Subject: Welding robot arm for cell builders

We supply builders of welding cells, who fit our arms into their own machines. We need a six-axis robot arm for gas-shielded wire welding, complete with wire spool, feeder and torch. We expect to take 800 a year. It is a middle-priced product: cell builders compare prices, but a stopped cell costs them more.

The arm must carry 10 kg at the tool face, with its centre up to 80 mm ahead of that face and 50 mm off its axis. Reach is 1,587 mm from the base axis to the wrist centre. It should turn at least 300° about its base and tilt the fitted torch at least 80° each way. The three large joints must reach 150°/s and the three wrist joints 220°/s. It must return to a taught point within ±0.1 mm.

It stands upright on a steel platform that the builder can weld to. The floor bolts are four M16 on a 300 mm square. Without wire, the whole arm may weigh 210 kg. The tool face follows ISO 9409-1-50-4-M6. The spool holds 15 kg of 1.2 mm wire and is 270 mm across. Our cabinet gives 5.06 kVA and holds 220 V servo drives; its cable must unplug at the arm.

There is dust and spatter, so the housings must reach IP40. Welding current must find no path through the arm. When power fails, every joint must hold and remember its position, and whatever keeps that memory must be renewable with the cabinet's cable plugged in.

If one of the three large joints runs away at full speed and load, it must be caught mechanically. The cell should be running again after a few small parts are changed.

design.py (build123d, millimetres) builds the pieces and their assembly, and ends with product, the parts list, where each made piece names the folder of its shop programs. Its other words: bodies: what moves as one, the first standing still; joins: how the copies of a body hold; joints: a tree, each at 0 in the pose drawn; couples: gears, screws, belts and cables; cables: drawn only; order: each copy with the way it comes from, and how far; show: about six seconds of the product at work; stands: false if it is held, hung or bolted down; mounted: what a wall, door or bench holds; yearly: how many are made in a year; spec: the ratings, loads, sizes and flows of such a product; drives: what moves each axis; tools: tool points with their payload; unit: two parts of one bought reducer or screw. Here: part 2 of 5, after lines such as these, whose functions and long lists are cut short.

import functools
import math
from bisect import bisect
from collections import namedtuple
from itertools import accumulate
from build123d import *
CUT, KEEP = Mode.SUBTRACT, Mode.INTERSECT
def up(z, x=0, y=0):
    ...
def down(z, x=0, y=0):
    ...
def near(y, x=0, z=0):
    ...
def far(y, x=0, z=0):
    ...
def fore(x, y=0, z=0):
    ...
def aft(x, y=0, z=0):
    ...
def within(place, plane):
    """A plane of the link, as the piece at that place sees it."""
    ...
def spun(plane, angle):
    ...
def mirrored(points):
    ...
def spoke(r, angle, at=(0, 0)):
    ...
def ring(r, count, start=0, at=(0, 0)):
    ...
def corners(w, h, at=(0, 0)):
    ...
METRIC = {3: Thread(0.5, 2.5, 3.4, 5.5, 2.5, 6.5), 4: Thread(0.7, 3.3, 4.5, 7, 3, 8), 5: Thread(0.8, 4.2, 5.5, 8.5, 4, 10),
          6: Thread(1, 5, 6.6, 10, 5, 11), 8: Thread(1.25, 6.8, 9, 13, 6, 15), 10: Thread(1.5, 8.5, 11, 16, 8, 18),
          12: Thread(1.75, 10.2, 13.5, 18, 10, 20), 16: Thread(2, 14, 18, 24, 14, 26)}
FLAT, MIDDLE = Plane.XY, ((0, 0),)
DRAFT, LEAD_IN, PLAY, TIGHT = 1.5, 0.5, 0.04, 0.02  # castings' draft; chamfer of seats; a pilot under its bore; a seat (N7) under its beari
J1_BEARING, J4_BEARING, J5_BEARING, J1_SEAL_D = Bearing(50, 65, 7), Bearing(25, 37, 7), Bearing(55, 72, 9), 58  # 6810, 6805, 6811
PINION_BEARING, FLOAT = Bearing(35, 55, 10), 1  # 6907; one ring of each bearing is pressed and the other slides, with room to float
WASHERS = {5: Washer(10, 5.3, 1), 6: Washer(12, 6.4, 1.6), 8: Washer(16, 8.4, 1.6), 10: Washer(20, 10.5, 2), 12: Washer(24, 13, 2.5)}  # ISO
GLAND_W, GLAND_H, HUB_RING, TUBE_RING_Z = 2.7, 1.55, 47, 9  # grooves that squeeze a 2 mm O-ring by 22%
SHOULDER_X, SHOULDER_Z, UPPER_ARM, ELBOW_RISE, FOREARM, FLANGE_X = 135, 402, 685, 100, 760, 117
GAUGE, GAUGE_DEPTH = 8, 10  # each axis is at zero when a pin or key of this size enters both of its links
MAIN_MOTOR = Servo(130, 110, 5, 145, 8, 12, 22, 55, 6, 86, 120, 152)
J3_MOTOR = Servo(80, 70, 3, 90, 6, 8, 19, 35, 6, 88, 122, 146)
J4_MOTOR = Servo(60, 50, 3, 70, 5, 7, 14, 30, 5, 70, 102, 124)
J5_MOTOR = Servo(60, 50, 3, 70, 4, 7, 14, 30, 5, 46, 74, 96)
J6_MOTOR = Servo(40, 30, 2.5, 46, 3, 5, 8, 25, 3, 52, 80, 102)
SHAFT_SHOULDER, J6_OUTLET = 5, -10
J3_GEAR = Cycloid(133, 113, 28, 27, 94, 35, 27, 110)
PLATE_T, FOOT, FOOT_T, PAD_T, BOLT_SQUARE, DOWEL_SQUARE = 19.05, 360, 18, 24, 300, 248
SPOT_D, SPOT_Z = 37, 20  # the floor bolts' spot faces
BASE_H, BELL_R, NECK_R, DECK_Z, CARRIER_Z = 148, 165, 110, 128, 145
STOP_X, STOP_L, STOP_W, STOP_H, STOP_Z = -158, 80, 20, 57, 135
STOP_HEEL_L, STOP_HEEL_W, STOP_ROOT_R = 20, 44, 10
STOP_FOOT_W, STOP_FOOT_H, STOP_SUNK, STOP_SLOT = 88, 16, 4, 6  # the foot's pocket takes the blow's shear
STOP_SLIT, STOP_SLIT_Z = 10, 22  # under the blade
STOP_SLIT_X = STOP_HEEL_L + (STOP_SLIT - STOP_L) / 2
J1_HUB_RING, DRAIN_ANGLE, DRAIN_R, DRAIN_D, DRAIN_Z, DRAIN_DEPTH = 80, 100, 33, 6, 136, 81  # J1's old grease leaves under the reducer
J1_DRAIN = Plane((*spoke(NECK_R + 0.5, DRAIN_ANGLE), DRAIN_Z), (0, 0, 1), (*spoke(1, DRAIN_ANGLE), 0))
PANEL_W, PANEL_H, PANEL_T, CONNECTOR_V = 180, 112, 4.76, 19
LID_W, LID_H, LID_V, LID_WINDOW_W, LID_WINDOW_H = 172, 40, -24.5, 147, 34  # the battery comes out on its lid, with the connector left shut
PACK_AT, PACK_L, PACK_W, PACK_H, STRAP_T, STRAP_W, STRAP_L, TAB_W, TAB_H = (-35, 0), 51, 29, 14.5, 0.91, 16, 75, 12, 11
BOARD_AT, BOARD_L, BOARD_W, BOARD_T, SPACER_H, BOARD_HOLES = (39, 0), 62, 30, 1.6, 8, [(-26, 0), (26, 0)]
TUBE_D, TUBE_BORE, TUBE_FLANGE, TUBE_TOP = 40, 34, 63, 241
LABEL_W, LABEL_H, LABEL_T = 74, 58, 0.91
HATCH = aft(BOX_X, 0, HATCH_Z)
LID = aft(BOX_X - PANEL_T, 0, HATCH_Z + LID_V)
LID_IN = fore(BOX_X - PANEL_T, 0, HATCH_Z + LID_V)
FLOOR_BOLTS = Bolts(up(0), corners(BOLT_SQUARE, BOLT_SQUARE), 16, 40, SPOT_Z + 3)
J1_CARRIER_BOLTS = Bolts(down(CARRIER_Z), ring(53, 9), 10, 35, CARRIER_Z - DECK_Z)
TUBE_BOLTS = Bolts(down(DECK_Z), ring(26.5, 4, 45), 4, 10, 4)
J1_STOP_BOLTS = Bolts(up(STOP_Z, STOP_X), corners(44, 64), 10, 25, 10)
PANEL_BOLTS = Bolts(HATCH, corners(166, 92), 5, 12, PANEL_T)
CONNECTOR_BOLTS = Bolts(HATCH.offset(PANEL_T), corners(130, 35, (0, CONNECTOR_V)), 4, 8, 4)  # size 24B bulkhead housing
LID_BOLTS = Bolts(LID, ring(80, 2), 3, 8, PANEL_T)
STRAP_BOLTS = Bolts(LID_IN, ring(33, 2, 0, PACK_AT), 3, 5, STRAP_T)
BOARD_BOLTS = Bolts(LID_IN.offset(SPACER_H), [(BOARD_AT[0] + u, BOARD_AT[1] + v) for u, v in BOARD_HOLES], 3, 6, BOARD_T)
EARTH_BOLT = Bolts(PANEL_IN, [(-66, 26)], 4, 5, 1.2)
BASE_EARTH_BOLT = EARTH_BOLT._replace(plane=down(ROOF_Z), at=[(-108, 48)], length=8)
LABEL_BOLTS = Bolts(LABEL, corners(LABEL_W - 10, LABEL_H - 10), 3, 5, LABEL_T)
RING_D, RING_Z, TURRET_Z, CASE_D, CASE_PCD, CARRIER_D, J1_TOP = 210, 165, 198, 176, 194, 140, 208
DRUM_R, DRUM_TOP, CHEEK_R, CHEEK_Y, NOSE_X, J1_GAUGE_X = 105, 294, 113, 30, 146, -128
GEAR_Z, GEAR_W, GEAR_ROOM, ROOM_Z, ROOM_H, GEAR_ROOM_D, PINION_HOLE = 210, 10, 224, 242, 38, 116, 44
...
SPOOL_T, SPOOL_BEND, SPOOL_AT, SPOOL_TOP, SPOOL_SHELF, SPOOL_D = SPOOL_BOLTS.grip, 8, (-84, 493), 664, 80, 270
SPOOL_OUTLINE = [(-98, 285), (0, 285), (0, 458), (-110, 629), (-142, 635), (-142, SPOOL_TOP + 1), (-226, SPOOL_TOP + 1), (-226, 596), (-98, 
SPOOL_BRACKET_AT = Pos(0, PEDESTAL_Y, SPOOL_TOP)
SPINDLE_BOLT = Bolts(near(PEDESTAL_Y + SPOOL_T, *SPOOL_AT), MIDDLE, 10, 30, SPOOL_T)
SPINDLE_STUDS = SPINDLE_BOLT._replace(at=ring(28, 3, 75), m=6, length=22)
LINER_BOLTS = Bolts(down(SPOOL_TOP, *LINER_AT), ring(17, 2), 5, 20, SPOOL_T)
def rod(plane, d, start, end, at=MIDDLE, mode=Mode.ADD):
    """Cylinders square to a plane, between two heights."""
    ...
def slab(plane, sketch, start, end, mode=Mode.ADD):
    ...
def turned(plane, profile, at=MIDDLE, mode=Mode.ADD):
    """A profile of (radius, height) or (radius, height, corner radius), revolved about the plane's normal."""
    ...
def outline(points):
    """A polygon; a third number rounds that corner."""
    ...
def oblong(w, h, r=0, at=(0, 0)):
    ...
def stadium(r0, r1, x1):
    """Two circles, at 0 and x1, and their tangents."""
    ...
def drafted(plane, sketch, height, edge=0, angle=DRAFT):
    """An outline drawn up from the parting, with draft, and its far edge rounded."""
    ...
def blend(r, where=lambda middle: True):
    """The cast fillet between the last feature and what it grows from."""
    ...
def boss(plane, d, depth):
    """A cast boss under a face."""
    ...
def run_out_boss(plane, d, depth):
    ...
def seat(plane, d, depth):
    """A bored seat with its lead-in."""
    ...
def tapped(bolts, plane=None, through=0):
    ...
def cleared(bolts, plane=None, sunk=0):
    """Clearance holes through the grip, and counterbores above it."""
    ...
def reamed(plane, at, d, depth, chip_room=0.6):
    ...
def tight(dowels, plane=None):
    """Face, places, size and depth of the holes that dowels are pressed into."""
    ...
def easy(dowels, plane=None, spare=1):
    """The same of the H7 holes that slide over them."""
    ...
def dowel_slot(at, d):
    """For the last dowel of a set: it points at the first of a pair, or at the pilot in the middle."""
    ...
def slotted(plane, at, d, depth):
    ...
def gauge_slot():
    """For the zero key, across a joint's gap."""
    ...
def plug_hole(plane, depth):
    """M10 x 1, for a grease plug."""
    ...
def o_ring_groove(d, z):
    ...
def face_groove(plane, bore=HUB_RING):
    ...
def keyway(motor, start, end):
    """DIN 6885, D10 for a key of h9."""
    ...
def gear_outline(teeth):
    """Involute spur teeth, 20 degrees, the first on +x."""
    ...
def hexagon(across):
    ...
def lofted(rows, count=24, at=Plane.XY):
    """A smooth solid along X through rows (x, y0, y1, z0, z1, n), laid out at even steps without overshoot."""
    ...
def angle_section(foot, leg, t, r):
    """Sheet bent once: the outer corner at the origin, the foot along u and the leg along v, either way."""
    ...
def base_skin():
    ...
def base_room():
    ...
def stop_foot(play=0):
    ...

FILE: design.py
def make_base():
    with BuildPart() as p:
        add(base_skin())
        add(base_room(), mode=CUT)
        seat(up(BASE_H), CARRIER_D, BASE_H - CARRIER_Z)
        face_groove(up(CARRIER_Z), J1_HUB_RING)
        plug_hole(J1_DRAIN, DRAIN_DEPTH)
        rod(FLAT, DRAIN_D, DRAIN_Z, CARRIER_Z, [spoke(DRAIN_R, DRAIN_ANGLE)], CUT)
        slab(J1_STOP_BOLTS.plane, stop_foot(), 0, STOP_SUNK, CUT)
        rod(FLAT, TUBE_FLANGE + 3, DECK_Z - 4, DECK_Z, mode=CUT)
        seat(down(DECK_Z), TUBE_D, 20)
        cleared(J1_CARRIER_BOLTS, sunk=4)
        rod(FLAT, METRIC[16].clear, 0, PAD_T, FLOOR_BOLTS.at, CUT)
        rod(FLAT, SPOT_D, SPOT_Z, PAD_T, FLOOR_BOLTS.at, CUT)
        rod(FLAT, 8, 0, PAD_T, corners(DOWEL_SQUARE, DOWEL_SQUARE), CUT)
        for bolts in (TUBE_BOLTS, PANEL_BOLTS, LABEL_BOLTS, BASE_EARTH_BOLT, HARNESS_CLIP_BOLT):
            tapped(bolts)
        tapped(J1_STOP_BOLTS, through=22)
    return p.part


def cheek_outline():
    lean = -25  # where the front edge leaves the round
    with BuildSketch() as s:
        with BuildLine():
            centre, back = (SHOULDER_X, SHOULDER_Z), SHOULDER_X - CHEEK_R
            crown = ThreePointArc(spoke(CHEEK_R, lean, centre), spoke(CHEEK_R, 90, centre), (back, SHOULDER_Z))
            Polyline(crown @ 1, (back, TURRET_Z - 20), (NOSE_X, TURRET_Z - 20), crown @ 0)
        make_face()
    return s.sketch


def cup_socket(plane):
    """A drilled hole for a crush cup's pilot, and the thread under it."""
    r, depth = CUP_PILOT / 2, CUP_PILOT_H + 0.5
    turned(plane, [(0, 0), (r, 0), (r, -depth), (0, -depth - r * math.tan(math.radians(31)))], mode=CUT)
    tapped(CUP_BOLT, plane.offset(-CUP_PILOT_H))


def rear_seat(r, ahead=0):
    """A point of the rear cup's seat, or so far ahead of it, about J2."""
    return spoke(CUP_SEAT - ahead, REAR_ANGLE + 90, spoke(r, REAR_ANGLE))


def rear_seat_outline():
    return outline([(*rear_seat(r, ahead), 10) for r, ahead in ((90, 0), (142, 0), (142, 22), (90, 22))])


@functools.cache
def turret_skin():
    with BuildPart() as skirt:
        turned(FLAT, [(0, TURRET_Z), (165, TURRET_Z), (165, TURRET_Z + 9), (112, TURRET_Z + 19, 14), (DRUM_R, TURRET_Z + 40, 30),
                      (DRUM_R, DRUM_TOP - 3, 14), (0, DRUM_TOP + 8)])
        with BuildSketch() as plan:
            Circle(120)
            add(outline([(-138, 0), (-134, -72, 8), (-50, -104), (-50, 104), (-134, 72, 8)]))
        extrude(plan.sketch, 400, mode=KEEP)
    x, y = J1_MOTOR_AT
    pedestal = outline([(x - 66, J1_MOTOR_Z + 6), (x - 66, J1_MOTOR_Z - 34, 20), (x - 30, 232, 20), (x + 74, 232, 6), (x + 74, J1_MOTOR_Z + 6)])
    with BuildPart() as motor_seat:
        add(drafted(near(0), pedestal, 18, 8))
        add(mirror(drafted(near(0), pedestal, PEDESTAL_Y, 8), Plane.XZ, mode=Mode.PRIVATE))
        split(bisect_by=up(J1_MOTOR_Z), keep=Keep.BOTTOM)
    lugs = [drafted(near(0), outline([(SHOULDER_X - CHEEK_R + 2, 400), (90, 400), (90, 492), (SHOULDER_X - CHEEK_R + 2, 492, 6)]), 16, 3),
            drafted(near(0, *EYE_AT), outline([(-22, -14), (22, -14), (0, 24, 11)]), 6, 2)]
    with BuildPart() as p:
        add([drafted(near(0), cheek_outline(), CHEEK_Y, 4), *lugs])
        mirror(about=Plane.XZ)
        split(bisect_by=up(TURRET_Z))
        add(skirt.part)
        blend(10, lambda middle: middle.Z > TURRET_Z + 1)
        add(motor_seat.part)
        add(drafted(WINDOW.offset(-30), oblong(WINDOW_W + 30, ROOM_H + 14, 10), 30))
        boss(TURRET_PLUGS[1], 18, 24)
        horn = outline([rear_seat(104, 4), rear_seat(134, 4), (-92, -121), (-56, -121), (-56, -101)])  # backs the rear cup
        add(drafted(near(0, SHOULDER_X, SHOULDER_Z), horn, J2_STOP_T - J2_STOP_Y))
    return p.part


def window_outline(width):
    return oblong(width, ROOM_H - 2, 12)


def far_window_core():
    return drafted(far(50, FAR_WINDOW_X, WINDOW.origin.Z), window_outline(FAR_WINDOW_W), 75)


@functools.cache
def turret_room():
    """The harness's room in the drum, round the pinion's column, with a window to each side."""
    with BuildPart() as p:
        turned(FLAT, [(0, ROOM_Z), (DRUM_R - 11, ROOM_Z, 6), (DRUM_R - 11, ROOM_Z + ROOM_H, 6), (0, ROOM_Z + ROOM_H)])
        slab(FLAT, Rot(0, 0, J1_MOTOR_ANGLE) * oblong(124, 70, 34, (96, 0)), ROOM_Z, ROOM_Z + ROOM_H, CUT)
        slab(WINDOW, window_outline(WINDOW_W), -50, 2)
        add(far_window_core())
    return p.part


def j2_stop_outline(margin=0):
    with BuildSketch() as s:
        Circle(J2_STOP_OUT + margin)
        Circle(J2_STOP_IN - 4 * margin, mode=CUT)
        add(outline([(0, 0), spoke(300, J2_STOP_FROM - margin), spoke(300, J2_STOP_TO + margin)]), mode=KEEP)
        if margin:
            fillet(s.vertices(), 8)
    return s.sketch


def motor_outline(motor, margin=0):
    return oblong(motor.frame + 2 * margin, motor.frame + 2 * margin, motor.frame / 12 + margin)


def make_turret():
    with BuildPart() as p:
        add(turret_skin())
        add(turret_room(), mode=CUT)
        # J1: the reducer's pilot, the gears' room, the centre gear's bearing and the tube's seal
        seat(down(TURRET_Z), CASE_D, J1_TOP + 1 - TURRET_Z)
        rod(FLAT, GEAR_ROOM_D, TURRET_Z, GEAR_ROOM, mode=CUT)
        seat(down(GEAR_ROOM), J1_BEARING.outer, J1_BEARING_FLOOR - GEAR_ROOM)
        seat(down(J1_BEARING_FLOOR), J1_SEAL_D, J1_SEAL_DEPTH)
        rod(FLAT, TUBE_D + 4, GEAR_ROOM, ROOM_Z + 1, mode=CUT)
        rod(FLAT, PINION_HOLE, J1_TOP + 0.5, J1_MOTOR_Z, [J1_MOTOR_AT], CUT)
        seat(J1_MOTOR_FACE, MAIN_MOTOR.pilot, MAIN_MOTOR.pilot_h + 1)
        seat(J1_MOTOR_FACE.offset(-MAIN_MOTOR.pilot_h - 1), PINION_BEARING.outer, PINION_SHOULDER - MAIN_MOTOR.pilot_h)
        seat(PIN_FACE, PIN_D, PIN_SEAT)
        rod(up(TURRET_Z, J1_GAUGE_X), GAUGE, 0, 20, mode=CUT)  # over the J1 stop's slot
        # J2
        rod(J2_FACE, RING_D + 3, 0, 30, mode=CUT)
        seat(J2_FACE, CASE_D, 13)
        slab(J2_MOTOR_FACE, motor_outline(MAIN_MOTOR, 2), 0, 20, CUT)
        seat(J2_MOTOR_FACE, MAIN_MOTOR.pilot, J2_MOTOR_Y)
        slab(J2_STOP_FACE, j2_stop_outline(3), 0, 12, CUT)
        for dowel in (J2_SHEAR_DOWEL, J2_STOP_DOWEL):
            reamed(*tight(dowel))
        slab(J2_STOP_FACE.offset(J2_STOP_T), rear_seat_outline(), -CUSHION_H - 0.5, 0, CUT)
        cup_socket(REAR_SEAT)
        rod(near(0), GAUGE, -8, 8, [EYE_AT], CUT)
        for bolts in (J1_CASE_BOLTS, J1_MOTOR_BOLTS, J2_CASE_BOLTS, J2_MOTOR_BOLTS, BUFFER_BOLT, J2_STOP_BOLT, J2_STEP_BOLT, SPOOL_BOLTS, LIFTING_HOLE):
            tapped(bolts)
        for bolts in TURRET_TIES:
            cleared(bolts, sunk=5)
        for plane, depth in zip(TURRET_PLUGS, PORT_DEPTHS):
            plug_hole(plane, depth)
    return p.part


def stop_rib():
    face = [spoke(CUSHION_T, LUG_ANGLE - 90, spoke(r, LUG_ANGLE)) for r in (LUG_FROM, LUG_TO)]
    half, tip = [*face, (129, 70, 8)], face[1][1] + 1
    flank = [(LUG_Y - tip * math.tan(math.radians(DRAFT)), tip), (LUG_Y - LUG_T, tip), (LUG_Y - LUG_T - 22, tip - 18)]
    with BuildPart() as p:
        slab(fore(0), outline([(LUG_Y, 0), *flank, *mirrored(flank[::-1])]), 0, 200)
        slab(near(0), outline([(LUG_ROOT, 0), *half, (133, 0), *mirrored(half[::-1])]), 0, 200, KEEP)
    return p.part


def j3_boss_outline():
    """Longest at the parting, so that the pattern draws."""
    low, high = -J3_BOSS_LOW, -J3_BOSS_HIGH
    return outline([(J3_BOSS_FROM, low, low), (J3_BOSS_TO, low, low), (J3_BOSS_TO - 2, high, 12), (J3_BOSS_FROM + 2, high, 12)])


@functools.cache
def upper_arm_skin():
    with BuildPart() as p:
        add(lofted(ARM_ROWS, 56))
        rod(near(HUB_Y), 2 * HUB_R, 0, 24)
        turned(near(TOP_HUB_Y, UPPER_ARM), [(0, 0), (TOP_FLANGE_R, 0), (TOP_FLANGE_R, 7, 3), (TOP_HUB_R + 1, 9, 6),
                                            (TOP_HUB_R, TOP_HUB_Y - TOP_RIM, 3), (0, TOP_HUB_Y - TOP_RIM)])
        blend(3)
        for plane in CLIP_BOSSES:
            run_out_boss(plane, 18, 14)
        for tie in ARM_TIES:
            run_out_boss(tie.plane.offset(tie.grip), 12, 12)
        for side in (1, -1):  # ribs under the flange
            add(drafted(down(0, UPPER_ARM + side * MARK_X, -67), oblong(10, 26, 3), 62, 2))
        eye = outline([(-16, 0), (-14, -68), (0, -J3_GAUGE_R - 15, 7.5), (14, -68), (16, 0)])
        slab(near(TOP_HUB_Y, UPPER_ARM), eye, 0, J3_EYE_T)
        add(stop_rib())
        slab(far(J3_STOP_Y), j3_boss_outline(), -58, 0)
        blend(5)
    return p.part


@functools.cache
def upper_arm_room(floor=0):
    """The two hub pockets, and the hollow between them that the harness climbs."""
    with BuildPart() as p:
        add(lofted(ARM_ROOM))
        for tie in ARM_TIES:  # a flat for each clamp
            rod(tie.plane, 22, 0, tie.grip, mode=CUT)
        rod(near(HUB_FLOOR), 2 * POCKET_R, floor, 100)
        slab(near(TOP_FLOOR, UPPER_ARM), top_pocket_outline(), floor, 75)
    return p.part


def top_pocket_outline():
    with BuildSketch() as s:
        Circle(TOP_POCKET_R)
        add(stadium(MOUTH_W / 2 + 4, MOUTH_W / 2 - 4, MOUTH_X + MOUTH_W / 2 - 4 - UPPER_ARM))
    return s.sketch

def make_upper_arm():
    with BuildPart() as p:
        add(upper_arm_skin())
        add(upper_arm_room(), mode=CUT)
        seat(far(HUB_Y), CARRIER_D, SPIGOT)
        seat(far(TOP_HUB_Y, UPPER_ARM), J3_GEAR.out, SPIGOT)
        for plane in HUB_SEATS:
            face_groove(plane)
        for bolts in (J2_HUB_BOLTS, J2_HUB_SMALL_BOLTS, J3_HUB_BOLTS, *ARM_TIES):
            cleared(bolts)
        for bolts in (*CLIP_BOLTS, J3_STOP_BOLTS):
            tapped(bolts)
        for dowels in (J2_HUB_DOWEL, J3_HUB_DOWEL):
            slotted(*easy(dowels))
        for plane, depth in zip(ARM_PLUGS, ARM_PORT_DEPTHS):
            plug_hole(plane, depth)
        rod(HUB_SEATS[1], 8, -J3_DRAIN_DEPTH, 0, mode=CUT)
        reamed(*tight(J3_STOP_DOWELS), 0)
        for plane in LUG_FACES:
            rod(plane, LUG_RELIEF_D, -LUG_RELIEF, 0, mode=CUT)
        reamed(J2_GAUGE, MIDDLE, GAUGE, GAUGE_DEPTH, 0)
        rod(near(TOP_HUB_Y, UPPER_ARM, -J3_GAUGE_R), GAUGE, 0, J3_EYE_T, mode=CUT)
    return p.part


def elbow_outline():
    with BuildSketch() as s:
        with BuildLine():
            heel = ThreePointArc((0, BOSS_R), (-BOSS_R, 0), spoke(BOSS_R, -73))
            Polyline(heel @ 1, (146, -42), (160, 2), (206, 52), (206, BOSS_R), heel @ 0)
        make_face()
        for corner, r in (((146, -42), 14), ((160, 2), 50), ((206, 52), 14), ((206, BOSS_R), 14)):
            fillet(s.vertices().sort_by_distance((*corner, 0))[0], r)
    return s.sketch


@functools.cache
def elbow_skin():
    with BuildPart() as barrel:
        add(lofted(BARREL_ROWS, 16, near(0, 0, ELBOW_RISE)))
        add(drafted(near(0), oblong(150, 30, 4, (125, TOP_PAD_Z - 14)), 30, 3) + drafted(far(0), oblong(150, 30, 4, (125, 14 - TOP_PAD_Z)), 30, 3))
        blend(3)
        for plane, d in ((GLAND, 66), (SMALL_GLAND, 36)):
            boss(plane, d, 16)
            blend(3)
        crest = drafted(near(0), oblong(56, 34, 4, (NOSE_END - 29, CREST_Z - 17)), 20, 3)  # from the top pad to the nose
        add([crest, mirror(crest, Plane.XZ, mode=Mode.PRIVATE)])
        for plane in ELBOW_PLUGS:
            boss(plane, 16, 10)
        shoulder = drafted(near(0), oblong(160, 70, 26, (110, 155)), 68, 22)  # round the J4 motor
        add([shoulder, mirror(shoulder, Plane.XZ, mode=Mode.PRIVATE)])
    with BuildPart() as p:
        add(drafted(near(0), elbow_outline(), -ELBOW_NEAR, 5))
        add(mirror(drafted(near(0), elbow_outline(), ELBOW_FAR, 10), Plane.XZ, mode=Mode.PRIVATE))
        add(barrel.part)
        blend(8, lambda middle: middle.Y < -30 and middle.X > BACK_X + 1 and middle.Z < 70)
        # J3's buffer runs between the pad and the horn on the heel
        pad, heel = J3_STOP_ANGLE + CRADLE_ARC, J3_HEEL_ANGLE - CRADLE_ARC
        add(drafted(near(-48), outline([(78, 24, 5), (*spoke(78, pad), 5), (*spoke(145, pad), 8), (148, 18, 12)]), 19, 3))
        blend(2, lambda middle: middle.Z < 30 and middle.X < 155)
        horn = outline([spoke(76, heel), (*spoke(120, heel), 4), (*spoke(120, heel - 15), 12), spoke(76, heel - 35)])
        add([drafted(near(0), horn, 67, 2, 1.1), mirror(drafted(near(0), horn, 6, 2), Plane.XZ, mode=Mode.PRIVATE)])
        split(bisect_by=up(TOP_PAD_Z), keep=Keep.BOTTOM)
    return p.part


def elbow_hatch():
    with BuildSketch() as s:
        add(oblong(90, 101, 14, (0, 34.5)))
        Circle(GUARD_MOUTH / 2 + GUARD_WALL + 2)
    return s.sketch


@functools.cache
def elbow_room():
    rows = [(BACK_X + 16, -10, 86, -60, 60, 2.9), (80, -30, 87, -67, 67, 2.8), (130, -66, 86, -69, 69, 2.7), (190, -68, 81, -68, 68, 2.5), (224, -64, 68, -63, 63, 2.2)]
    with BuildPart() as p:
        add(lofted(rows, 14, near(0, 0, ELBOW_RISE)))
        slab(BACK, elbow_hatch(), -55, 0)
        slab(near(0), outline([(94, 70), (94, -44, 8), (138, -32, 8), (150, 8, 30), (185, 48), (185, 70)]), -52, 39)
    return p.part


def make_elbow():
    with BuildPart() as p:
        add(elbow_skin())
        add(elbow_room(), mode=CUT)
        # J3: room for the arm's hub, the reducer's flange and pilot, the grease room and the motor's pilot
        rod(near(ELBOW_NEAR), 2 * RELIEF_R, 0, 40, mode=CUT)
        rod(near(ELBOW_NEAR), J3_BUFFER_D, 0, 20, CRADLES, CUT)
        reamed(near(ELBOW_NEAR, J3_GAUGE_R), MIDDLE, GAUGE, GAUGE_DEPTH)
        rod(J3_FACE, J3_GEAR.flange + 2, 0, 31, mode=CUT)
        seat(J3_FACE, J3_GEAR.body, J3_GEAR.back + 2)
        turned(far(0), [(0, 0), (J3_ROOM_D / 2, 0), (J3_ROOM_D / 2, J3_ROOM_Y, 5), (0, J3_ROOM_Y)], mode=CUT)
        slab(J3_MOTOR_FACE, motor_outline(J3_MOTOR, 4), 0, 5, CUT)
        seat(J3_MOTOR_FACE, J3_MOTOR.pilot, 25)
        # J4: the ledge and scallop for its belt drive, and the collar's pilot
        slab(BACK, oblong(200, 100, at=(0, 50 + LEDGE_Z - ELBOW_RISE)), 0, 70, CUT)
        rod(BACK, 2 * SCALLOP_R, 0, 70, mode=CUT)
        seat(NOSE, J4_PILOT + 8, 22)
        rod(GLAND, GLAND_HOLE, -20, 0, mode=CUT)
        rod(SMALL_GLAND, SMALL_GLAND_M, -22, 0, mode=CUT)
        reamed(*tight(J4_PLATE_DOWELS))
        for bolts in (J3_CASE_BOLTS, J3_MOTOR_BOLTS, J4_PLATE_BOLTS, J4_CASE_BOLTS, GLAND_BOLTS, FEEDER_BRACKET_BOLTS):
            tapped(bolts)
        for plane, depth in zip(ELBOW_PLUGS, KEY_PORT_DEPTHS):
            plug_hole(plane, depth)
        plug_hole(J3_PLUG, J3_PORT_DEPTH)
    return p.part


@functools.cache
def forearm_skin():
    with BuildSketch() as half:
        with BuildLine():
            flare = Spline(*FOREARM_OUT, tangents=[(1, 0), (1, -0.09)])
            cuff = Spline(FOREARM_WAIST, (TUBE_END - 7, END_D / 2), tangents=[(1, -0.05), (1, 0.8)])
            Line(flare @ 1, cuff @ 0)
            Polyline(cuff @ 1, (TUBE_END, END_D / 2), (TUBE_END, 0), (ROOT_X, 0), (ROOT_X, ROOT_D / 2), flare @ 0)
        make_face()
    with BuildPart() as p:
        revolve(half.sketch, Axis.X)
    return p.part


def screw_notch(side):
    head = Pos(TUBE_END, side * END_BOLTS[0].plane.origin.Y) * Rot(0, 0, -side * END_SPLAY)
    return head * oblong(NOTCH_L, 30, 3.5, (-END_BOLTS[0].grip - NOTCH_L / 2, side * 7))


def make_forearm():
    with BuildPart() as p:
        add(forearm_skin())
        turned(fore(0), FOREARM_ROOM, mode=CUT)
        seat(aft(ROOT_X), ROOT_PILOT, 6)
        seat(fore(TUBE_END), END_PILOT, 6)
        cleared(ROOT_BOLTS, sunk=30)
        for bolts in END_BOLTS:
            cleared(bolts._replace(grip=bolts.grip + 1), bolts.plane.offset(-1))
        for plane in (up(NOTCH_Z), down(-NOTCH_Z)):
            for side in (1, -1):
                slab(plane, screw_notch(side), 0, 25, CUT)
        for dowels in (ROOT_DOWEL, END_DOWEL):
            reamed(*easy(dowels))
        slab(J4_GAUGE, gauge_slot(), 0, 3, CUT)
    return p.part


def fork_outline(inset=0):
    return stadium(FORK_R - inset, TAIL_R - inset, TAIL_X)


@functools.cache
def fork_skin():
    with BuildPart() as p:
        slab(far(0), fork_outline(), FORK_NEAR, FORK_FAR)
        turned(fore(NECK_X), [(0, 0), (END_D / 2, 0), (END_D / 2, 10, 10), (43, 20, 12), (48, 48, 30), (52, 80), (0, 80)])
        blend(8)
        add(drafted(up(30, STAY_X - 17, STAY_Y - 11), oblong(38, 72, 12), STAY_PAD_Z - 30))
        for plane in (up(0), down(0)):
            add(drafted(plane, oblong(200, 2 * GAP, 5, (GAP_X + 100, 0)), 70, angle=-1.1), mode=CUT)
    return p.part


def motor_room_outline():
    with BuildSketch() as s:
        with Locations((TAIL_X, 0)):
            Circle(TAIL_R - RIM - 1)
        add(oblong(100, J5_MOTOR.frame + 5, at=(GAP_X - 58, 0)), mode=KEEP)
        add(oblong(40, J5_MOTOR.frame + 5, 7, (-J5_CENTRES - 14.5, 0)))  # the motor's corners, with the belt taken up
    return s.sketch


@functools.cache
def fork_room():
    with BuildPart() as p:
        slab(far(0), motor_room_outline(), FORK_NEAR - 4, FORK_FAR + 4)
        rod(fore(NECK_X), NECK_BORE, -10, 70)
    return p.part


def make_fork():
    with BuildPart() as p:
        add(fork_skin())
        turned(aft(NECK_X), pilot(END_PILOT, 4))
        add(fork_room(), mode=CUT)
        slab(far(0), fork_outline(RIM), BELT_FLOOR, FORK_FAR, CUT)
        rod(far(0), J5_FLANGE_D + 2, J5_SEAT, BELT_FLOOR, mode=CUT)
        seat(far(J5_SEAT), J5_PILOT, 20)
        seat(near(FORK_NEAR), J5_BEARING.outer, 20)
        for bolts in (*COVER_BOLTS, J5_CASE_BOLTS, MOTOR_PLATE_BOLTS, LEAD_CLIP_BOLT, STAY_BOLTS, *NECK_BOLTS):
            tapped(bolts)
        reamed(*tight(END_DOWEL, aft(NECK_X)))
        slab(J5_GAUGE, gauge_slot(), 0, 8, CUT)
    return p.part


def pilot(d, height, lead_in=LEAD_IN):
    r = (d - PLAY * (2 if d > 120 else 1)) / 2
    return [(0, 0), (r, 0), (r, height - lead_in), (r - lead_in, height), (0, height)]


@functools.cache
def tilt_body_skin(end=TILT_END):
    with BuildPart() as p:
        add(drafted(near(0), stadium(TILT_R, 48, 100), TILT_W / 2, 7))
        mirror(about=Plane.XZ)
        split(bisect_by=fore(end), keep=Keep.BOTTOM)
    return p.part


@functools.cache
def tilt_body_room(end=TILT_END):
    with BuildPart() as p:
        slab(near(0), outline([(end, -35), (end, 35), (-44, 35, 16), (-44, -35, 16)]), -22, 27)
        fillet(p.edges().filter_by(lambda e: e.center().X < end - 1 and e.bounding_box().size.Y < 1), 3)
    return p.part


def make_tilt_body():
    with BuildPart() as p:
        add(tilt_body_skin())
        add(tilt_body_room(), mode=CUT)
        seat(far(TILT_W / 2), J5_OUT_D, TILT_W / 2 - J5_OUT_Y)
        seat(near(-TILT_W / 2), J5_BEARING.bore, TRUNNION_SEAT)
        rod(TRUNNION_FACE, KEY_HOLE, -10, 0, mode=CUT)
        tapped(TRUNNION_BOLTS, through=8)
        cleared(J5_OUT_BOLTS, sunk=8)
        tapped(CAP_BOLTS)
        rod(fore(TILT_END), CAP_DOWEL_D - TIGHT, -8, 0, CAP_DOWELS, CUT)
        reamed(*tight(J5_OUT_DOWEL))
        slab(J5_GAUGE, gauge_slot(), 0, 8, CUT)
    return p.part


# ================================================================ turned and milled pieces
def make_cable_tube():
    r, top = (TUBE_D - PLAY) / 2, TUBE_TOP - DECK_Z
    with BuildPart() as p:
        turned(FLAT, [(TUBE_BORE / 2 + 1, -4), (TUBE_FLANGE / 2, -4), (TUBE_FLANGE / 2, 0), (r, 0), (r, top - 2), (r - 1, top),
                      (TUBE_BORE / 2 + 1, top), (TUBE_BORE / 2, top - 1), (TUBE_BORE / 2, -3)])
        o_ring_groove(TUBE_D, TUBE_RING_Z)
        cleared(TUBE_BOLTS, down(0))
    return p.part


def stop_blade():
    tip, root = STOP_L / 2 - PLAY, STOP_HEEL_L - STOP_L / 2
    half = [(tip, STOP_W / 2), (root, STOP_W / 2, STOP_ROOT_R), (root, STOP_HEEL_W / 2), (-tip, STOP_HEEL_W / 2)]
    return outline([*half, *mirrored(half[::-1])])


def stop_slit():
    return Pos(STOP_SLIT_X) * stadium(STOP_SLIT / 2, STOP_SLIT / 2, STOP_L - STOP_HEEL_L)


def make_j1_stop():
    with BuildPart() as p:
        slab(FLAT, stop_foot(2 * PLAY), 0, STOP_FOOT_H)
        slab(FLAT, stop_blade(), STOP_FOOT_H, STOP_H)
        slab(near(0, 0, STOP_SLIT_Z), stop_slit(), -STOP_HEEL_W, STOP_HEEL_W, CUT)
        slab(up(STOP_H), oblong(STOP_L, GAUGE), -STOP_SLOT, 0, CUT)
        cleared(J1_STOP_BOLTS, FLAT, STOP_FOOT_H)
    return p.part


def headed_pin(d, head, length, bolt):
    neck = length - PIN_HEAD_H
    with BuildPart() as p:
        turned(down(neck), pilot(d, neck, PIN_LEAD_IN))
        rod(up(neck), head, 0, PIN_HEAD_H)
        cleared(bolt, FLAT, 20)
    return p.part


J1_PIN = (PIN_D, PIN_HEAD_D, PIN_SEAT + BUFFER_H, BUFFER_BOLT)


def make_j1_stop_pin():  # from bar that is sold quenched and tempered, so that the blade gives and the pin doesn't
    return headed_pin(*J1_PIN)


def j2_stop_slot():
    return dowel_slot(mirrored(J2_SHEAR_DOWEL.at + J2_STOP_DOWEL.at), J2_STOP_DOWEL.d)


def make_j2_stop():  # from C45 that is sold quenched and tempered, so that the shear dowel doesn't dent it
    with BuildPart() as p:
        slab(FLAT, j2_stop_outline(), 0, J2_STOP_T)
        slab(spun(FLAT, FRONT_ANGLE), oblong(80, 80, at=(CUSHION_R, 40 - CUP_SEAT)), J2_STEP_T, J2_STOP_T, CUT)
        cleared(J2_STOP_BOLT, FLAT, 10)
        cleared(J2_STEP_BOLT, FLAT, J2_STEP_T)
        reamed(*easy(J2_SHEAR_DOWEL, FLAT, 1 - J2_SHEAR_DOWEL.deeper))
        slab(down(0), j2_stop_slot(), -J2_STOP_DOWEL.length / 2 - 1, 0, CUT)
        cup_socket(FRONT_SEAT)
    return p.part


def make_j2_crush_cup():
    with BuildPart() as p:
        rod(FLAT, CUP_D, 0, CUP_L)
        turned(down(0), pilot(CUP_PILOT, CUP_PILOT_H))
        seat(up(CUP_L), CUP_BORE, CUP_L - CUP_FLOOR)
        cleared(CUP_BOLT)
    return p.part


def cushion_outline():
    return oblong(CUSHION_W, CUSHION_H, 2)


def make_j2_cup_cap():
    with BuildPart() as p:
        slab(FLAT, cushion_outline(), 0, CUP_CAP_T)
        turned(down(0), pilot(CUP_CAP_D + PLAY, CUP_CAP_SEAT))
        tapped(PAD_BOLT, up(CUP_CAP_T), CUP_CAP_T + CUP_CAP_SEAT)
    return p.part


def j3_stop_outline():
    half = [(0, J3_NECK_W / 2), (J3_NECK_FROM, J3_NECK_W / 2), (J3_NECK_L, J3_ROOT_W / 2)]
    with BuildSketch() as s:
        add(outline([*half, *mirrored(half[::-1])]), J3_NECK_ANGLE)
        Circle(J3_HEAD_D / 2)
        fillet(s.vertices().filter_by(lambda v: 0 < v.X < J3_HEAD_D / 2), J3_THROAT_R)
        add(Pos(*J3_KNEE) * stadium(J3_TANG_W / 2, J3_TAIL_W / 2, J3_TANG_L))
        fillet(s.vertices().filter_by(lambda v: J3_HEAD_D < v.X < J3_KNEE[0]), J3_ROOT_R)
    return s.sketch


def make_j3_stop():
    with BuildPart() as p:
        slab(FLAT, j3_stop_outline(), 0, J3_STOP_T)
        cleared(J3_STOP_BOLTS, FLAT, J3_STOP_T)
        slotted(up(J3_STOP_T), J3_STOP_DOWELS.at, J3_STOP_DOWELS.d, J3_STOP_T)
    return p.part


def pinion_shank():
    """The bearing slips over the hub and is pressed on its journal, up to the shoulder."""
    r, journal, shoulder = PINION_D / 2, PINION_BEARING.bore / 2 + 0.005, PINION_SHOULDER - PINION_FROM
    start = shoulder - PINION_BEARING.width
    return [(r - 1, 0), (r, 1), (r, start - 2), (journal, start - 1), (journal, shoulder)]


def make_j1_pinion():
    r, bore, length = PINION_D / 2, MAIN_MOTOR.shaft / 2, PINION_TO - PINION_FROM
    neck, teeth, depth = PINION_NECK - PINION_FROM, PINION_TEETH_AT - PINION_FROM, MAIN_MOTOR.reach - PINION_FROM
    with BuildPart() as p:
        turned(FLAT, [(0, 0), *pinion_shank(), (PINION_TIP_D / 2, PINION_SHOULDER - PINION_FROM), (PINION_TIP_D / 2, neck), (12, neck, 1.5),
                      (12, teeth, 1.5), (15.2, teeth), (15.2, teeth + 1), (0, teeth + 1)])
        slab(FLAT, gear_outline(PINION_TEETH), teeth, length)
        seat(down(0), 2 * bore, depth)
        keyway(MAIN_MOTOR, 0, depth - 5)
        rod(fore(0, 0, depth - 5), 8, 0, r, mode=CUT)  # chip room at the keyway's end
        cleared(PINION_BOLT, sunk=10)
    return p.part


def pulley_radius(teeth):
    return round(teeth * BELT_PITCH / math.pi / 2 - 0.57, 2)


def pulley_outline(teeth):
    """HTD 5M: round roots, flared flanks and rounded tips."""
    r = pulley_radius(teeth)
    groove = stadium(GROOVE_R, GROOVE_R + 2 * math.sin(math.radians(GROOVE_FLARE)), 2)
    with BuildSketch() as s:
        Circle(r)
        with PolarLocations(r - GROOVE_DEPTH + GROOVE_R, teeth):
            add(groove, mode=CUT)
        fillet(s.vertices().filter_by(lambda v: math.hypot(v.X, v.Y) > r - 0.01), TIP_R)
    return s.sketch


def keyed_pulley(teeth):
    r, (flange, start, end) = pulley_radius(teeth), (h - SHAFT_SHOULDER for h in (PULLEY_FLANGE, PULLEY_TEETH, PULLEY_END))
    with BuildPart() as p:
        turned(FLAT, [(0, 0), (12.5, 0), (13, 0.5), (13, flange), (r + 2.5, flange), (r + 2.5, start), (0, start)])
        slab(FLAT, pulley_outline(teeth), start, end)
        seat(down(0), J5_MOTOR.shaft, end)
        keyway(J5_MOTOR, 0, end)
    return p.part


def make_motor_pulley():
    return keyed_pulley(MOTOR_TEETH)


def make_j5_pulley():
    return keyed_pulley(J5_TEETH)


def make_j4_pulley():
    r, start, end = pulley_radius(J4_TEETH), PULLEY_TEETH - J4_PULLEY_FROM, PULLEY_END - J4_PULLEY_FROM
    with BuildPart() as p:
        turned(FLAT, [(0, 0), (14.5, 0), (14.5, 1), (J4_PULLEY_HUB / 2, 1), (J4_PULLEY_HUB / 2, start), (0, start)])
        slab(FLAT, pulley_outline(J4_TEETH), start, end)
        seat(down(0), SHAFT_D, end)
        rod(fore(0, 0, SET_SCREW_AT - J4_PULLEY_FROM), 4, -r, r, mode=CUT)
    return p.part


def make_j4_shaft():
    r, body, bore = SHAFT_D / 2 - 0.005, SHAFT_BODY / 2, SHAFT_BORE / 2
    back, step, length = BACK_X - SHAFT_FROM, SHAFT_STEP - SHAFT_FROM, SHAFT_TO - SHAFT_FROM
    with BuildPart() as p:
        turned(FLAT, [(bore, 0), (r - LEAD_IN, 0), (r - 0.01, LEAD_IN), (r - 0.01, back - 9), (r + 0.01, back - 8), (r + 0.01, back), (body, back),
                      (body, step), (r - 0.01, step), (r - 0.01, length - LEAD_IN), (r - LEAD_IN, length), (bore, length)])
        for side in (1, -1):
            for z in SHAFT_FLATS:
                slab(FLAT, oblong(4, 20, at=(side * (SHAFT_D / 2 - FLAT_DEPTH + 2), 0)), z - 3.175, z + 3.175, CUT)
    return p.part

def make_guide_tube():
    with BuildPart() as p:
        rod(FLAT, GUIDE_D, 0, GUIDE_TO - GUIDE_FROM)
        rod(FLAT, GUIDE_D - 2 * GUIDE_WALL, 0, GUIDE_TO - GUIDE_FROM, mode=CUT)
    return p.part


def guard_core():
    bore, mouth = GUARD_BORE / 2, GUARD_MOUTH / 2
    return [(0, 0), (bore, 0), (mouth, GUARD_L - LEAD_IN), (mouth + LEAD_IN, GUARD_L), (0, GUARD_L)]


def make_shaft_guard():
    """Goes in with the J4 plate, over the shaft's bearing; the J4 motor covers its slot."""
    with BuildPart() as p:
        turned(FLAT, [(0, 0), (GUARD_BORE / 2 + GUARD_WALL, 0), (GUARD_MOUTH / 2 + GUARD_WALL, GUARD_L), (0, GUARD_L)])
        for angle in GUARD_EARS:
            slab(spun(FLAT, angle), stadium(16, 4.5, GUARD_EAR_R), 0, GUARD_BOLTS.grip)
        turned(FLAT, guard_core(), mode=CUT)
        add(drafted(far(0), oblong(GUARD_SLOT, 2 * (J4_MOTOR.brake + 4), 3), GUARD_MOUTH, angle=-DRAFT), mode=CUT)
        cleared(GUARD_BOLTS, FLAT)
    return p.part


def make_lead_guide():
    """A foot beside the belt, a bridge over the pulley that sheathes the guide tube's end, and a saddle that the leads are tied to."""
    foot, saddle, way = spun(FLAT, BRIDGE_FOOT_ANGLE - LEAD_ANGLE), near(0, LEAD_SPAN / 2, BRIDGE_TO), LEAD_WAY / 2
    with BuildPart() as p:
        slab(foot, oblong(16, 30, 4, (BRIDGE_FOOT_R, 0)), 0, BRIDGE_TO)
        slab(foot, stadium(11, 7, BRIDGE_FOOT_R), BRIDGE_FROM, BRIDGE_TO)
        slab(FLAT, stadium(11, 7, LEAD_SPAN - SOCKET_W), BRIDGE_FROM, BRIDGE_TO)
        turned(FLAT, [(0, BRIDGE_FROM), (way, BRIDGE_FROM), (way, BRIDGE_TO - 2), (way + 1, BRIDGE_TO), (0, BRIDGE_TO)], mode=CUT)
        with BuildSketch() as arch:
            Circle(LEAD_SPAN / 2 - way - 1.25)
            split(bisect_by=Plane.ZX)
        slab(saddle, arch.sketch, -5, 5)
        slab(saddle, oblong(4.5, 2.5, at=(0, 4)), -5, 5, CUT)  # for the tie
        split(bisect_by=fore(LEAD_SPAN - SOCKET_W), keep=Keep.BOTTOM)  # the plug lifts past it
        rod(FLAT, GUIDE_D + 0.4, BRIDGE_FROM, BACK_X - J4_PLATE_T - GUIDE_FROM + 1, mode=CUT)
        cleared(LEAD_GUIDE_BOLTS, within(LEAD_GUIDE_AT, LEAD_GUIDE_BOLTS.plane))
    return p.part


def socket_outline(play=0):
    return oblong(SOCKET_W + play, SOCKET_L + play, 2.2, SOCKET_AT)


def j4_plate_outline(inset=0):
    w, low, high = J4_PLATE_W / 2 - inset, J4_PLATE_LOW + inset, J4_PLATE_HIGH - inset
    with BuildSketch() as s:
        add(outline([(-w, low, 34 - inset), (w, low, 34 - inset), (w, high, 52 - inset), (-w, high, 52 - inset)]))
        Circle(J4_LOBE_R - inset)  # round the pulley and its belt
        fillet(s.vertices().filter_by(lambda v: abs(v.X) < J4_LOBE_R and abs(v.Y - low) < 0.01), 7 + inset)
    return s.sketch


def motor_slots():
    """For the motor's pilot and its four screws: it slides in them to tension the belt."""
    holes = [(J4_MOTOR.pilot / 2 + 0.1, 0, 0), *[(METRIC[J4_MOTOR.m].clear / 2, u, v) for u, v in J4_MOTOR_BOLTS.at]]
    return [Pos(u, J4_CENTRES + v - TAKE_UP) * Rot(0, 0, 90) * stadium(r, r, 2 * TAKE_UP) for r, u, v in holes]


def make_j4_plate():
    with BuildPart() as p:
        slab(FLAT, j4_plate_outline(), 0, J4_PLATE_T)
        seat(down(0), J4_BEARING.outer, J4_BEARING.width + FLOAT)
        rod(FLAT, 34, 0, J4_PLATE_T, mode=CUT)
        for slot in motor_slots():
            slab(FLAT, slot, 0, J4_PLATE_T, CUT)
        slab(FLAT, socket_outline(0.4), 0, J4_PLATE_T, CUT)
        cleared(J4_PLATE_BOLTS, FLAT)
        slotted(up(J4_PLATE_T), J4_PLATE_DOWELS.at, J4_PLATE_DOWELS.d, J4_PLATE_T)
        for bolts in (ELBOW_COVER_BOLTS, LEAD_GUIDE_BOLTS, SOCKET_BOLTS, GUARD_BOLTS):
            tapped(bolts, within(BACK.location, bolts.plane), J4_PLATE_T)
    return p.part


def make_collar():
    r, length, web = (J4_PILOT + 8 - PLAY) / 2, ROOT_X - 1 - NOSE_END, J4_SEAT - NOSE_END
    with BuildPart() as p:
        turned(FLAT, [(0, -4), (r - LEAD_IN, -4), (r, LEAD_IN - 4), (r, 0), (COLLAR_D / 2, 0), (COLLAR_D / 2, length - 0.5), (COLLAR_D / 2 - 0.5, length), (0, length)])
        seat(up(length), COLLAR_BORE, length - SEAL_X + NOSE_END)
        rod(FLAT, COLLAR_BORE - 6, web, length, mode=CUT)
        seat(up(web), J4_PILOT, web + 4)
        cleared(J4_CASE_BOLTS, FLAT)
        slab(COLLAR_GAUGE, gauge_slot(), 0, 3, CUT)
    return p.part


def make_j4_hub():
    face, track, rim = ROOT_X - J4_OUT, SEAL_D / 2, COLLAR_BORE / 2 - 1
    with BuildPart() as p:
        turned(FLAT, [(0, -2), (track - 1, -2), (track, 0), (track, face - 10), (rim, face - 10), (rim, face), (0, face)])
        turned(up(face), pilot(ROOT_PILOT, 4))
        seat(down(-2), J4_OUT_D, 2)
        seat(down(0), GUIDE_SEAT, GUIDE_TO - J4_OUT)
        turned(up(face), [(0, -face), (LEAD_WAY / 2, -face), (LEAD_WAY / 2, -1), (9, 4), (0, 4)], mode=CUT)  # a funnel that hides the tube's edge
        slotted(*easy(J4_HUB_DOWEL, FLAT, J4_DOWEL_FLOAT))
        reamed(*tight(ROOT_DOWEL, up(face)))
        cleared(J4_HUB_BOLTS, FLAT, 10)
        tapped(ROOT_BOLTS, up(face), 10)
    return p.part


def trunnion_shank():
    """The bearing slips over the pilot and is pressed on its journal, up to the collar."""
    r, journal, start = (J5_BEARING.bore - PLAY) / 2, J5_BEARING.bore / 2 + 0.005, TRUNNION_SHOULDER - J5_BEARING.width
    return [(r - LEAD_IN, 0), (r, LEAD_IN), (r, start - 2), (journal, start - 1), (journal, TRUNNION_SHOULDER), (TRUNNION_D / 2, TRUNNION_SHOULDER)]


def make_trunnion():
    with BuildPart() as p:
        turned(FLAT, [(0, 0), *trunnion_shank(), (TRUNNION_D / 2, TRUNNION_L), (0, TRUNNION_L)])
        seat(up(TRUNNION_L), TRUNNION_BORE, TRUNNION_L)
        cleared(TRUNNION_BOLTS, FLAT)
        tapped(REEL_BOLTS, up(TRUNNION_L))
    return p.part


def make_lead_reel():
    """A liner for the trunnion, and a hub between two cheeks that J6's leads wind onto as the wrist tilts."""
    hub, bore, floor, top = TRUNNION_BORE / 2 - 0.2, REEL_BORE / 2, J5_BEARING.outer / 2 - 1, REEL_ROOF + 2
    with BuildPart() as p:
        turned(FLAT, [(bore + LEAD_IN, REEL_FROM), (hub - 0.3, REEL_FROM), (hub, REEL_FROM + 1), (hub, TRUNNION_L), (floor, TRUNNION_L), (floor, REEL_FLOOR, 1.5),
                      (hub, REEL_FLOOR), (hub, REEL_ROOF), (REEL_D / 2, REEL_ROOF, 1), (REEL_D / 2, top), (bore, top), (bore, REEL_FROM + 2)])
        slab(spun(FLAT, REEL_EXIT), oblong(2 * floor, floor, at=(0, floor / 2)), REEL_FLOOR, REEL_ROOF, CUT)
        for angle in REEL_TIES:
            for z in (REEL_FLOOR, REEL_ROOF - 2):
                slab(spun(up(z), angle), oblong(8, 3.5, at=(hub, 0)), 0, 2, CUT)
        rod(FLAT, METRIC[TRUNNION_BOLTS.m].head + 0.8, TRUNNION_L, REEL_FLOOR, TRUNNION_BOLTS.at, CUT)
        cleared(REEL_BOLTS, up(TRUNNION_L), top)
    return p.part


def wrist_cap_outline():
    return oblong(TILT_W, CAP_H, 10)


def make_wrist_cap():
    t = CAP_END - TILT_END
    with BuildPart() as p:
        slab(FLAT, wrist_cap_outline(), 0, t)
        seat(up(t), J6_PILOT, 3)
        seat(down(0), J6_MOTOR.pilot, t)
        cleared(CAP_BOLTS, FLAT, 6)
        slotted(up(t), CAP_DOWELS, CAP_DOWEL_D, t)
        rod(FLAT, GAUGE, 0, t, J6_GAUGE_AT, CUT)
        tapped(J6_MOTOR_BOLTS, down(0))
        tapped(J6_CASE_BOLTS, up(t), t)
    return p.part


def flange_rim():
    t, r = FLANGE_X - J6_OUT, (TOOL_SPIGOT - PLAY / 2) / 2
    return [(r - LEAD_IN, t), (r, t - LEAD_IN), (r, t - TOOL_SPIGOT_H)]


def flange_outline():
    with BuildSketch() as s:
        Circle(FLANGE_D / 2)
        add(Rot(0, 0, J6_GAUGE_ANGLE) * stadium(2 * J6_EAR_R, J6_EAR_R, J6_GAUGE_R))
        fillet(s.vertices().filter_by(lambda v: v.Y > 1 and math.hypot(v.X, v.Y) < FLANGE_D / 2 + 0.01), 6)
    return s.sketch


def make_tool_flange():  # ISO 9409-1-50-4-M6
    t = FLANGE_X - J6_OUT
    with BuildPart() as p:
        turned(FLAT, [(0, t), *flange_rim(), (0, t - TOOL_SPIGOT_H)])
        rod(FLAT, FLUTE_D, 0, t, FLUTES, CUT)
        slab(FLAT, flange_outline(), 0, t - TOOL_SPIGOT_H)
        turned(down(0), pilot(FLANGE_PILOT, 3))
        seat(up(t), TOOL_PILOT, 6)
        cleared(FLANGE_BOLTS, FLAT, 5)
        tapped(TOOL_BOLTS, up(t), t)
        rod(FLAT, DOWEL_D, 0, t, DOWEL_AT, CUT)
        slotted(*easy(FLANGE_DOWEL, FLAT))
        rod(FLAT, GAUGE, 0, t, J6_GAUGE_AT, CUT)
    return p.part


def make_insulator():
    t, r = INSULATOR_END - FLANGE_X, FLANGE_D / 2
    with BuildPart() as p:
        turned(FLAT, [(0, 0), (r - 1, 0), (r, 1), (r, t - 1), (r - 1, t), (0, t)])
        turned(down(0), pilot(TOOL_PILOT, 4))
        turned(up(t), pilot(TOOL_PILOT, 4))
        cleared(TOOL_BOLTS, FLAT)
        rod(FLAT, WASHER_SEAT_D, WASHER_SEAT, t, TOOL_BOLTS.at, CUT)
        tapped(HOLDER_BOLTS, up(t))
        for dowels in TOOL_DOWELS:
            reamed(*tight(dowels, within(fore(FLANGE_X).location, dowels.plane)))
    return p.part


def holder_outline():
    with BuildSketch() as s:
        Circle(HOLDER_D / 2)
        add(oblong(TAIL_W - 0.1, TAIL_Z + 2, at=(0, TAIL_Z / 2 + 1)))
        fillet(s.vertices().filter_by(lambda v: 20 < v.Y < HOLDER_D / 2), 8)
    return s.sketch


def make_torch_holder():
    t = HOLDER_END - INSULATOR_END
    with BuildPart() as p:
        slab(FLAT, holder_outline(), 0, t)
        split(bisect_by=TAIL_FACE, keep=Keep.BOTTOM)
        seat(down(0), TOOL_PILOT, 5)
        cleared(HOLDER_BOLTS, FLAT, t)
        rod(FLAT, DOWEL_D, 0, t, HOLDER_DOWEL_AT, CUT)
        tapped(SLIDE_BOLT, TAIL_FACE)
    return p.part


def make_torch_slide():
    with BuildPart() as p:
        slab(FLAT, slide_outline(), 0, SLIDE_T)
        slab(FLAT, slide_channel(), 0, CHANNEL, CUT)
        slab(FLAT, stadium(4.5, 4.5, 14), 0, SLIDE_T, CUT)
        cleared(CLAMP_BOLTS, sunk=6)
    return p.part


def slide_outline():
    return outline([(SLIDE_FROM, -SLIDE_W / 2, 5), (SLIDE_TO, -SLIDE_W / 2), (SLIDE_TO, SLIDE_W / 2), (SLIDE_FROM, SLIDE_W / 2, 5)])


def slide_channel():
    return Pos(SLIDE_FROM - 10) * stadium(TAIL_W / 2, TAIL_W / 2, 48)


def clamp_outline():
    return oblong(SLIDE_W, CLAMP_H, 2, (0, SLIDE_T + CLAMP_H / 2 - TORCH_Z))


def make_torch_clamp():
    with BuildPart() as p:
        slab(FLAT, clamp_outline(), 0, CLAMP_L)
        seat(up(CLAMP_L), CLAMP_BORE, CLAMP_L)
        slab(FLAT, oblong(SLIT, CLAMP_H, at=(0, CLAMP_H / 2)), 0, CLAMP_L, CUT)
        tapped(CLAMP_BOLTS, within(CLAMP_AT, CLAMP_BOLTS.plane))
        tapped(PINCH_BOLT, within(CLAMP_AT, PINCH_BOLT.plane), SLIDE_W)
        cleared(PINCH_BOLT, within(CLAMP_AT, PINCH_BOLT.plane))
    return p.part


# ================================================================ mouldings
def notches(shape, bolts, flank):
    """A flank of (radius, height) round each screw, run out square to the rim."""
    with BuildPart() as p:
        revolve(Plane.YZ * outline([(0, flank[0][1]), *flank, (0, flank[-1][1])]), Axis.Z, 180)
        slab(fore(0), outline([*flank, *[(-r, h) for r, h in reversed(flank)]]), 0, RIM)
    rim = shape().wire()
    return [Plane(at, rim.closest_points(at)[0] - at, (0, 0, 1)).location * p.part for at in map(Vector, bolts.at)]


def cover_room(shape, height, edge, bolts, slant, inset=COVER_WALL):
    """The inside of a cover: what its wall and screw bosses leave free."""
    with BuildPart() as p:
        add(drafted(FLAT, shape(inset), height - inset, edge - inset, slant))
        add(notches(shape, bolts, [(4.8, 0), (6.2, bolts.grip - 2), (6.8, height)]), mode=CUT)
        blend(inset / 2, lambda middle: middle.Z > PLAY)
    return p.part


def cover_skin(shape, height, edge, bolts, slant):
    """The screw heads' recesses are open to the side, so that no thin lip is left."""
    clear, sink = METRIC[bolts.m].clear / 2, METRIC[bolts.m].sink / 2
    with BuildPart() as p:
        add(drafted(FLAT, shape(), height, edge, slant))
        add(notches(shape, bolts, [(sink, bolts.grip), (sink + (height - bolts.grip) / 50, height + 1)]), mode=CUT)
        turned(FLAT, [(0, 0), (clear, 0), (clear + 0.15, bolts.grip), (0, bolts.grip)], bolts.at, CUT)
    return p.part


def cover(sizes):
    with BuildPart() as p:
        add(cover_skin(*sizes))
        add(cover_room(*sizes), mode=CUT)
    return p.part


WRIST_COVER = (fork_outline, COVER_H, 14, COVER_BOLTS[0], 1)
ELBOW_COVER = (j4_plate_outline, ELBOW_COVER_H, 22, ELBOW_COVER_BOLTS, 2)


def make_wrist_cover():
    return cover(WRIST_COVER)


def make_elbow_cover():
    return cover(ELBOW_COVER)


# ================================================================ sheet, wire and board
def make_floor_plate():  # welded to the platform on site
    with BuildPart() as p:
        slab(FLAT, oblong(FOOT + 4, FOOT + 4, 5), -PLATE_T, 0)
        tapped(FLOOR_BOLTS, through=PLATE_T)
    return p.part


def make_connector_plate():
    with BuildPart() as p:
        slab(FLAT, oblong(PANEL_W, PANEL_H, 10), 0, PANEL_T)
        slab(FLAT, oblong(112, 35, 2, (0, CONNECTOR_V)), 0, PANEL_T, CUT)  # size 24B cut-out
        slab(FLAT, oblong(LID_WINDOW_W, LID_WINDOW_H, 2, (0, LID_V)), 0, PANEL_T, CUT)
        cleared(PANEL_BOLTS, FLAT)
        for bolts in (CONNECTOR_BOLTS, LID_BOLTS, EARTH_BOLT):
            tapped(bolts, within(HATCH.location, bolts.plane), PANEL_T)
    return p.part


def make_battery_lid():
    with BuildPart() as p:
        slab(FLAT, oblong(LID_W, LID_H, 14), 0, PANEL_T)
        cleared(LID_BOLTS, FLAT)
        for bolts in (STRAP_BOLTS, BOARD_BOLTS):
            tapped(bolts, within(LID.location, LID_IN), PANEL_T)
    return p.part


def make_battery_strap():
    t, a, b, h = STRAP_T, PACK_L / 2 + 1, STRAP_L / 2, PACK_H
    half = [(b, 0), (b, t), (a + t, t, 1), (a + t, h + t, 1 + t)]
    under = [(a, h, 1), (a, 0, 1 + t)]
    flip = lambda points: [(-q[0], *q[1:]) for q in reversed(points)]
    with BuildPart() as p:
        slab(near(0), outline([*half, *flip(half), *flip(under), *under]), -STRAP_W / 2, STRAP_W / 2)
        for side in (1, -1):  # tabs that shut the cells in
            slab(fore(0, side * (PACK_W / 2 + 0.5 + t), h + t), angle_section(-side * PACK_W / 2, -TAB_H, t, 1), -TAB_W / 2, TAB_W / 2)
        cleared(STRAP_BOLTS, up(0, -PACK_AT[0], -PACK_AT[1]))
    return p.part


def make_battery_board():
    with BuildPart() as p:
        slab(FLAT, oblong(BOARD_L, BOARD_W), 0, BOARD_T)
        rod(FLAT, 3.2, 0, BOARD_T, BOARD_HOLES, CUT)
    return p.part


def make_nameplate():
    with BuildPart() as p:
        slab(FLAT, oblong(LABEL_W, LABEL_H, 2), 0, LABEL_T)
        cleared(LABEL_BOLTS, FLAT)
    return p.part


def make_motor_plate():
    with BuildPart() as p:
        slab(FLAT, Pos(TAIL_X + J5_CENTRES + TAKE_UP) * stadium(TAIL_R - RIM - 0.6, TAIL_R - RIM + 0.6, 26), 0, MOTOR_PLATE_T)
        rod(FLAT, J5_MOTOR.pilot + 0.3, 0, MOTOR_PLATE_T, mode=CUT)
        for u, v in MOTOR_PLATE_BOLTS.at:  # slots, to tension the belt
            slab(FLAT, Pos(u - TAKE_UP, v) * stadium(2.4, 2.4, 2 * TAKE_UP), 0, MOTOR_PLATE_T, CUT)
        tapped(J5_MOTOR_BOLTS, down(0), MOTOR_PLATE_T)
    return p.part


def make_pulley_washer():
    with BuildPart() as p:
        rod(FLAT, WASHER_D, 0, WASHER_T)
        cleared(PULLEY_BOLT, FLAT)
    return p.part


def make_stay():
    height = STAY_TOP - STAY_PAD_Z
    with BuildPart() as p:
        slab(near(0), angle_section(-STAY_FOOT, height, STAY_T, BRACKET_R), -STAY_W / 2, STAY_W / 2)
        slab(FLAT, stay_toe(), 0, STAY_T)
        cleared(STAY_BOLTS, FLAT)
    return p.part


def stay_toe():
    return outline([(-STAY_FOOT, 0), (-STAY_FOOT, -40, 8), (-13, -40, 8), (-13, 0)])


def make_hoop():
    with BuildPart() as p:
        with BuildSketch(Plane.XZ):
            with Locations((HOOP_R, 0)):
                Circle(HOOP_WIRE / 2)
        revolve(axis=Axis.Z, revolution_arc=180)
        rod(near(0), HOOP_WIRE, 0, HOOP_LEG, ring(HOOP_R, 2))
    return p.part


def make_feeder_bracket():
    t = FEEDER_BRACKET_T
    with BuildPart() as p:
        slab(fore(0), angle_section(BRACKET_NEAR - BRACKET_BACK, BRACKET_TOP - TOP_PAD_Z, t, BRACKET_R), 0, BRACKET_TO - BRACKET_FROM)
        for bolts in (FEEDER_BRACKET_BOLTS, VALVE_BOLTS):
            cleared(bolts, within(FEEDER_BRACKET_AT, bolts.plane))
        rod(within(FEEDER_BRACKET_AT, FEEDER_BOLTS.plane), BUSH_HOLE, 0, FEEDER_BOLTS.grip, FEEDER_BOLTS.at, CUT)
    return p.part


def barrier_outline():
    return oblong(BARRIER_W, BARRIER_H, 5, ((BRACKET_FROM + BRACKET_TO) / 2 - FEEDER_X, 0))


def make_feeder_insulator():
    with BuildPart() as p:
        slab(FLAT, barrier_outline(), 0, BARRIER_T)
        rod(FLAT, BUSH_HOLE, 0, BARRIER_T, FEEDER_BOLTS.at, CUT)
    return p.part


def make_spool_bracket():
    low = SPOOL_OUTLINE[0][1]
    with BuildPart() as p:
        slab(fore(0), angle_section(SPOOL_SHELF, low - SPOOL_TOP, SPOOL_T, SPOOL_BEND), -300, 100)
        slab(near(0, 0, -SPOOL_TOP), outline(SPOOL_OUTLINE), -100, 10, KEEP)
        for bolts in (SPOOL_BOLTS, SPINDLE_BOLT, SPINDLE_STUDS, LINER_BOLTS):
            cleared(bolts, within(SPOOL_BRACKET_AT, bolts.plane))
        rod(within(SPOOL_BRACKET_AT, LINER_BOLTS.plane), 8, 0, SPOOL_T, mode=CUT)
    return p.part


# ================================================================ bought pieces
@functools.cache
def cap_screw(m, length):
    size = METRIC[m]
    with BuildPart() as p:
        turned(FLAT, [(0, -length), (m / 2 - 0.4, -length), (m / 2, 0.4 - length), (m / 2, 0), (size.head / 2, 0), (size.head / 2, 0.9 * m), (size.head / 2 - 0.09 * m, m), (0, m)])
        slab(FLAT, hexagon(size.key), 0.45 * m, m, CUT)
    return p.part


def screws(frame, *sets):
    return [place * cap_screw(bolts.m, bolts.length) for bolts in sets for place in heads(frame, bolts)]


def heads(frame, bolts, lower=0):
    return [frame * bolts.plane.location * Pos(u, v, bolts.grip - lower) for u, v in bolts.at]


def washers(frame, *sets):
    return [place * sleeve(*WASHERS[bolts.m][:2], 0, WASHERS[bolts.m].t) for bolts in sets for place in heads(frame, bolts, WASHERS[bolts.m].t)]


def pins(frame, *sets):
    return [frame * dowels.plane.location * Pos(u, v, -dowels.length / 2 - dowels.deeper) * sleeve(dowels.d, 0, 0, dowels.length) for dowels in sets for u, v in dowels.at]


@functools.cache
def sleeve(outside, bore, start, end):
    with BuildPart() as p:
        rod(FLAT, outside, start, end)
        if bore:
            rod(FLAT, bore, start, end, mode=CUT)
    return p.part


def lathed(profile):
    with BuildPart() as p:
        turned(FLAT, profile)
    return p.part


def make_floor_bolt():
    with BuildPart() as p:
        slab(FLAT, hexagon(24), 0, 10)
        turned(FLAT, [(0, 0), (12, 0), (14, 1.5), (14, 8.5), (12, 10), (0, 10)], mode=KEEP)
        rod(FLAT, FLOOR_BOLTS.m, -FLOOR_BOLTS.length, 0)
    return p.part


def make_square_nut():  # the motor's frame keeps it from turning
    with BuildPart() as p:
        slab(FLAT, oblong(8, 8), -4, 0)
        rod(FLAT, J4_MOTOR.m, -4, 0, mode=CUT)
    return p.part

def make_spindle_nut():
    with BuildPart() as p:
        slab(FLAT, hexagon(10), 0, 5.2)
        rod(FLAT, SPINDLE_STUDS.m, 0, 5.2, mode=CUT)
    return p.part


def make_earth_lug():
    with BuildPart() as p:
        slab(FLAT, stadium(4, 2, 9), 0, EARTH_BOLT.grip)
        rod(fore(6, 0, 2.4), 4.6, 0, 8)
        rod(FLAT, 4.3, 0, EARTH_BOLT.grip, mode=CUT)
    return p.part


def grub(d, length, key):
    with BuildPart() as p:
        rod(FLAT, d, -length, 0)
        slab(FLAT, hexagon(key), -0.4 * length, 0, CUT)
    return p.part


def o_ring(bore, cord):
    with BuildPart() as p:
        Torus((bore + cord) / 2, cord / 2)
    return p.part


def shoulder_of(bearing):
    return bearing.bore + 0.32 * (bearing.outer - bearing.bore)
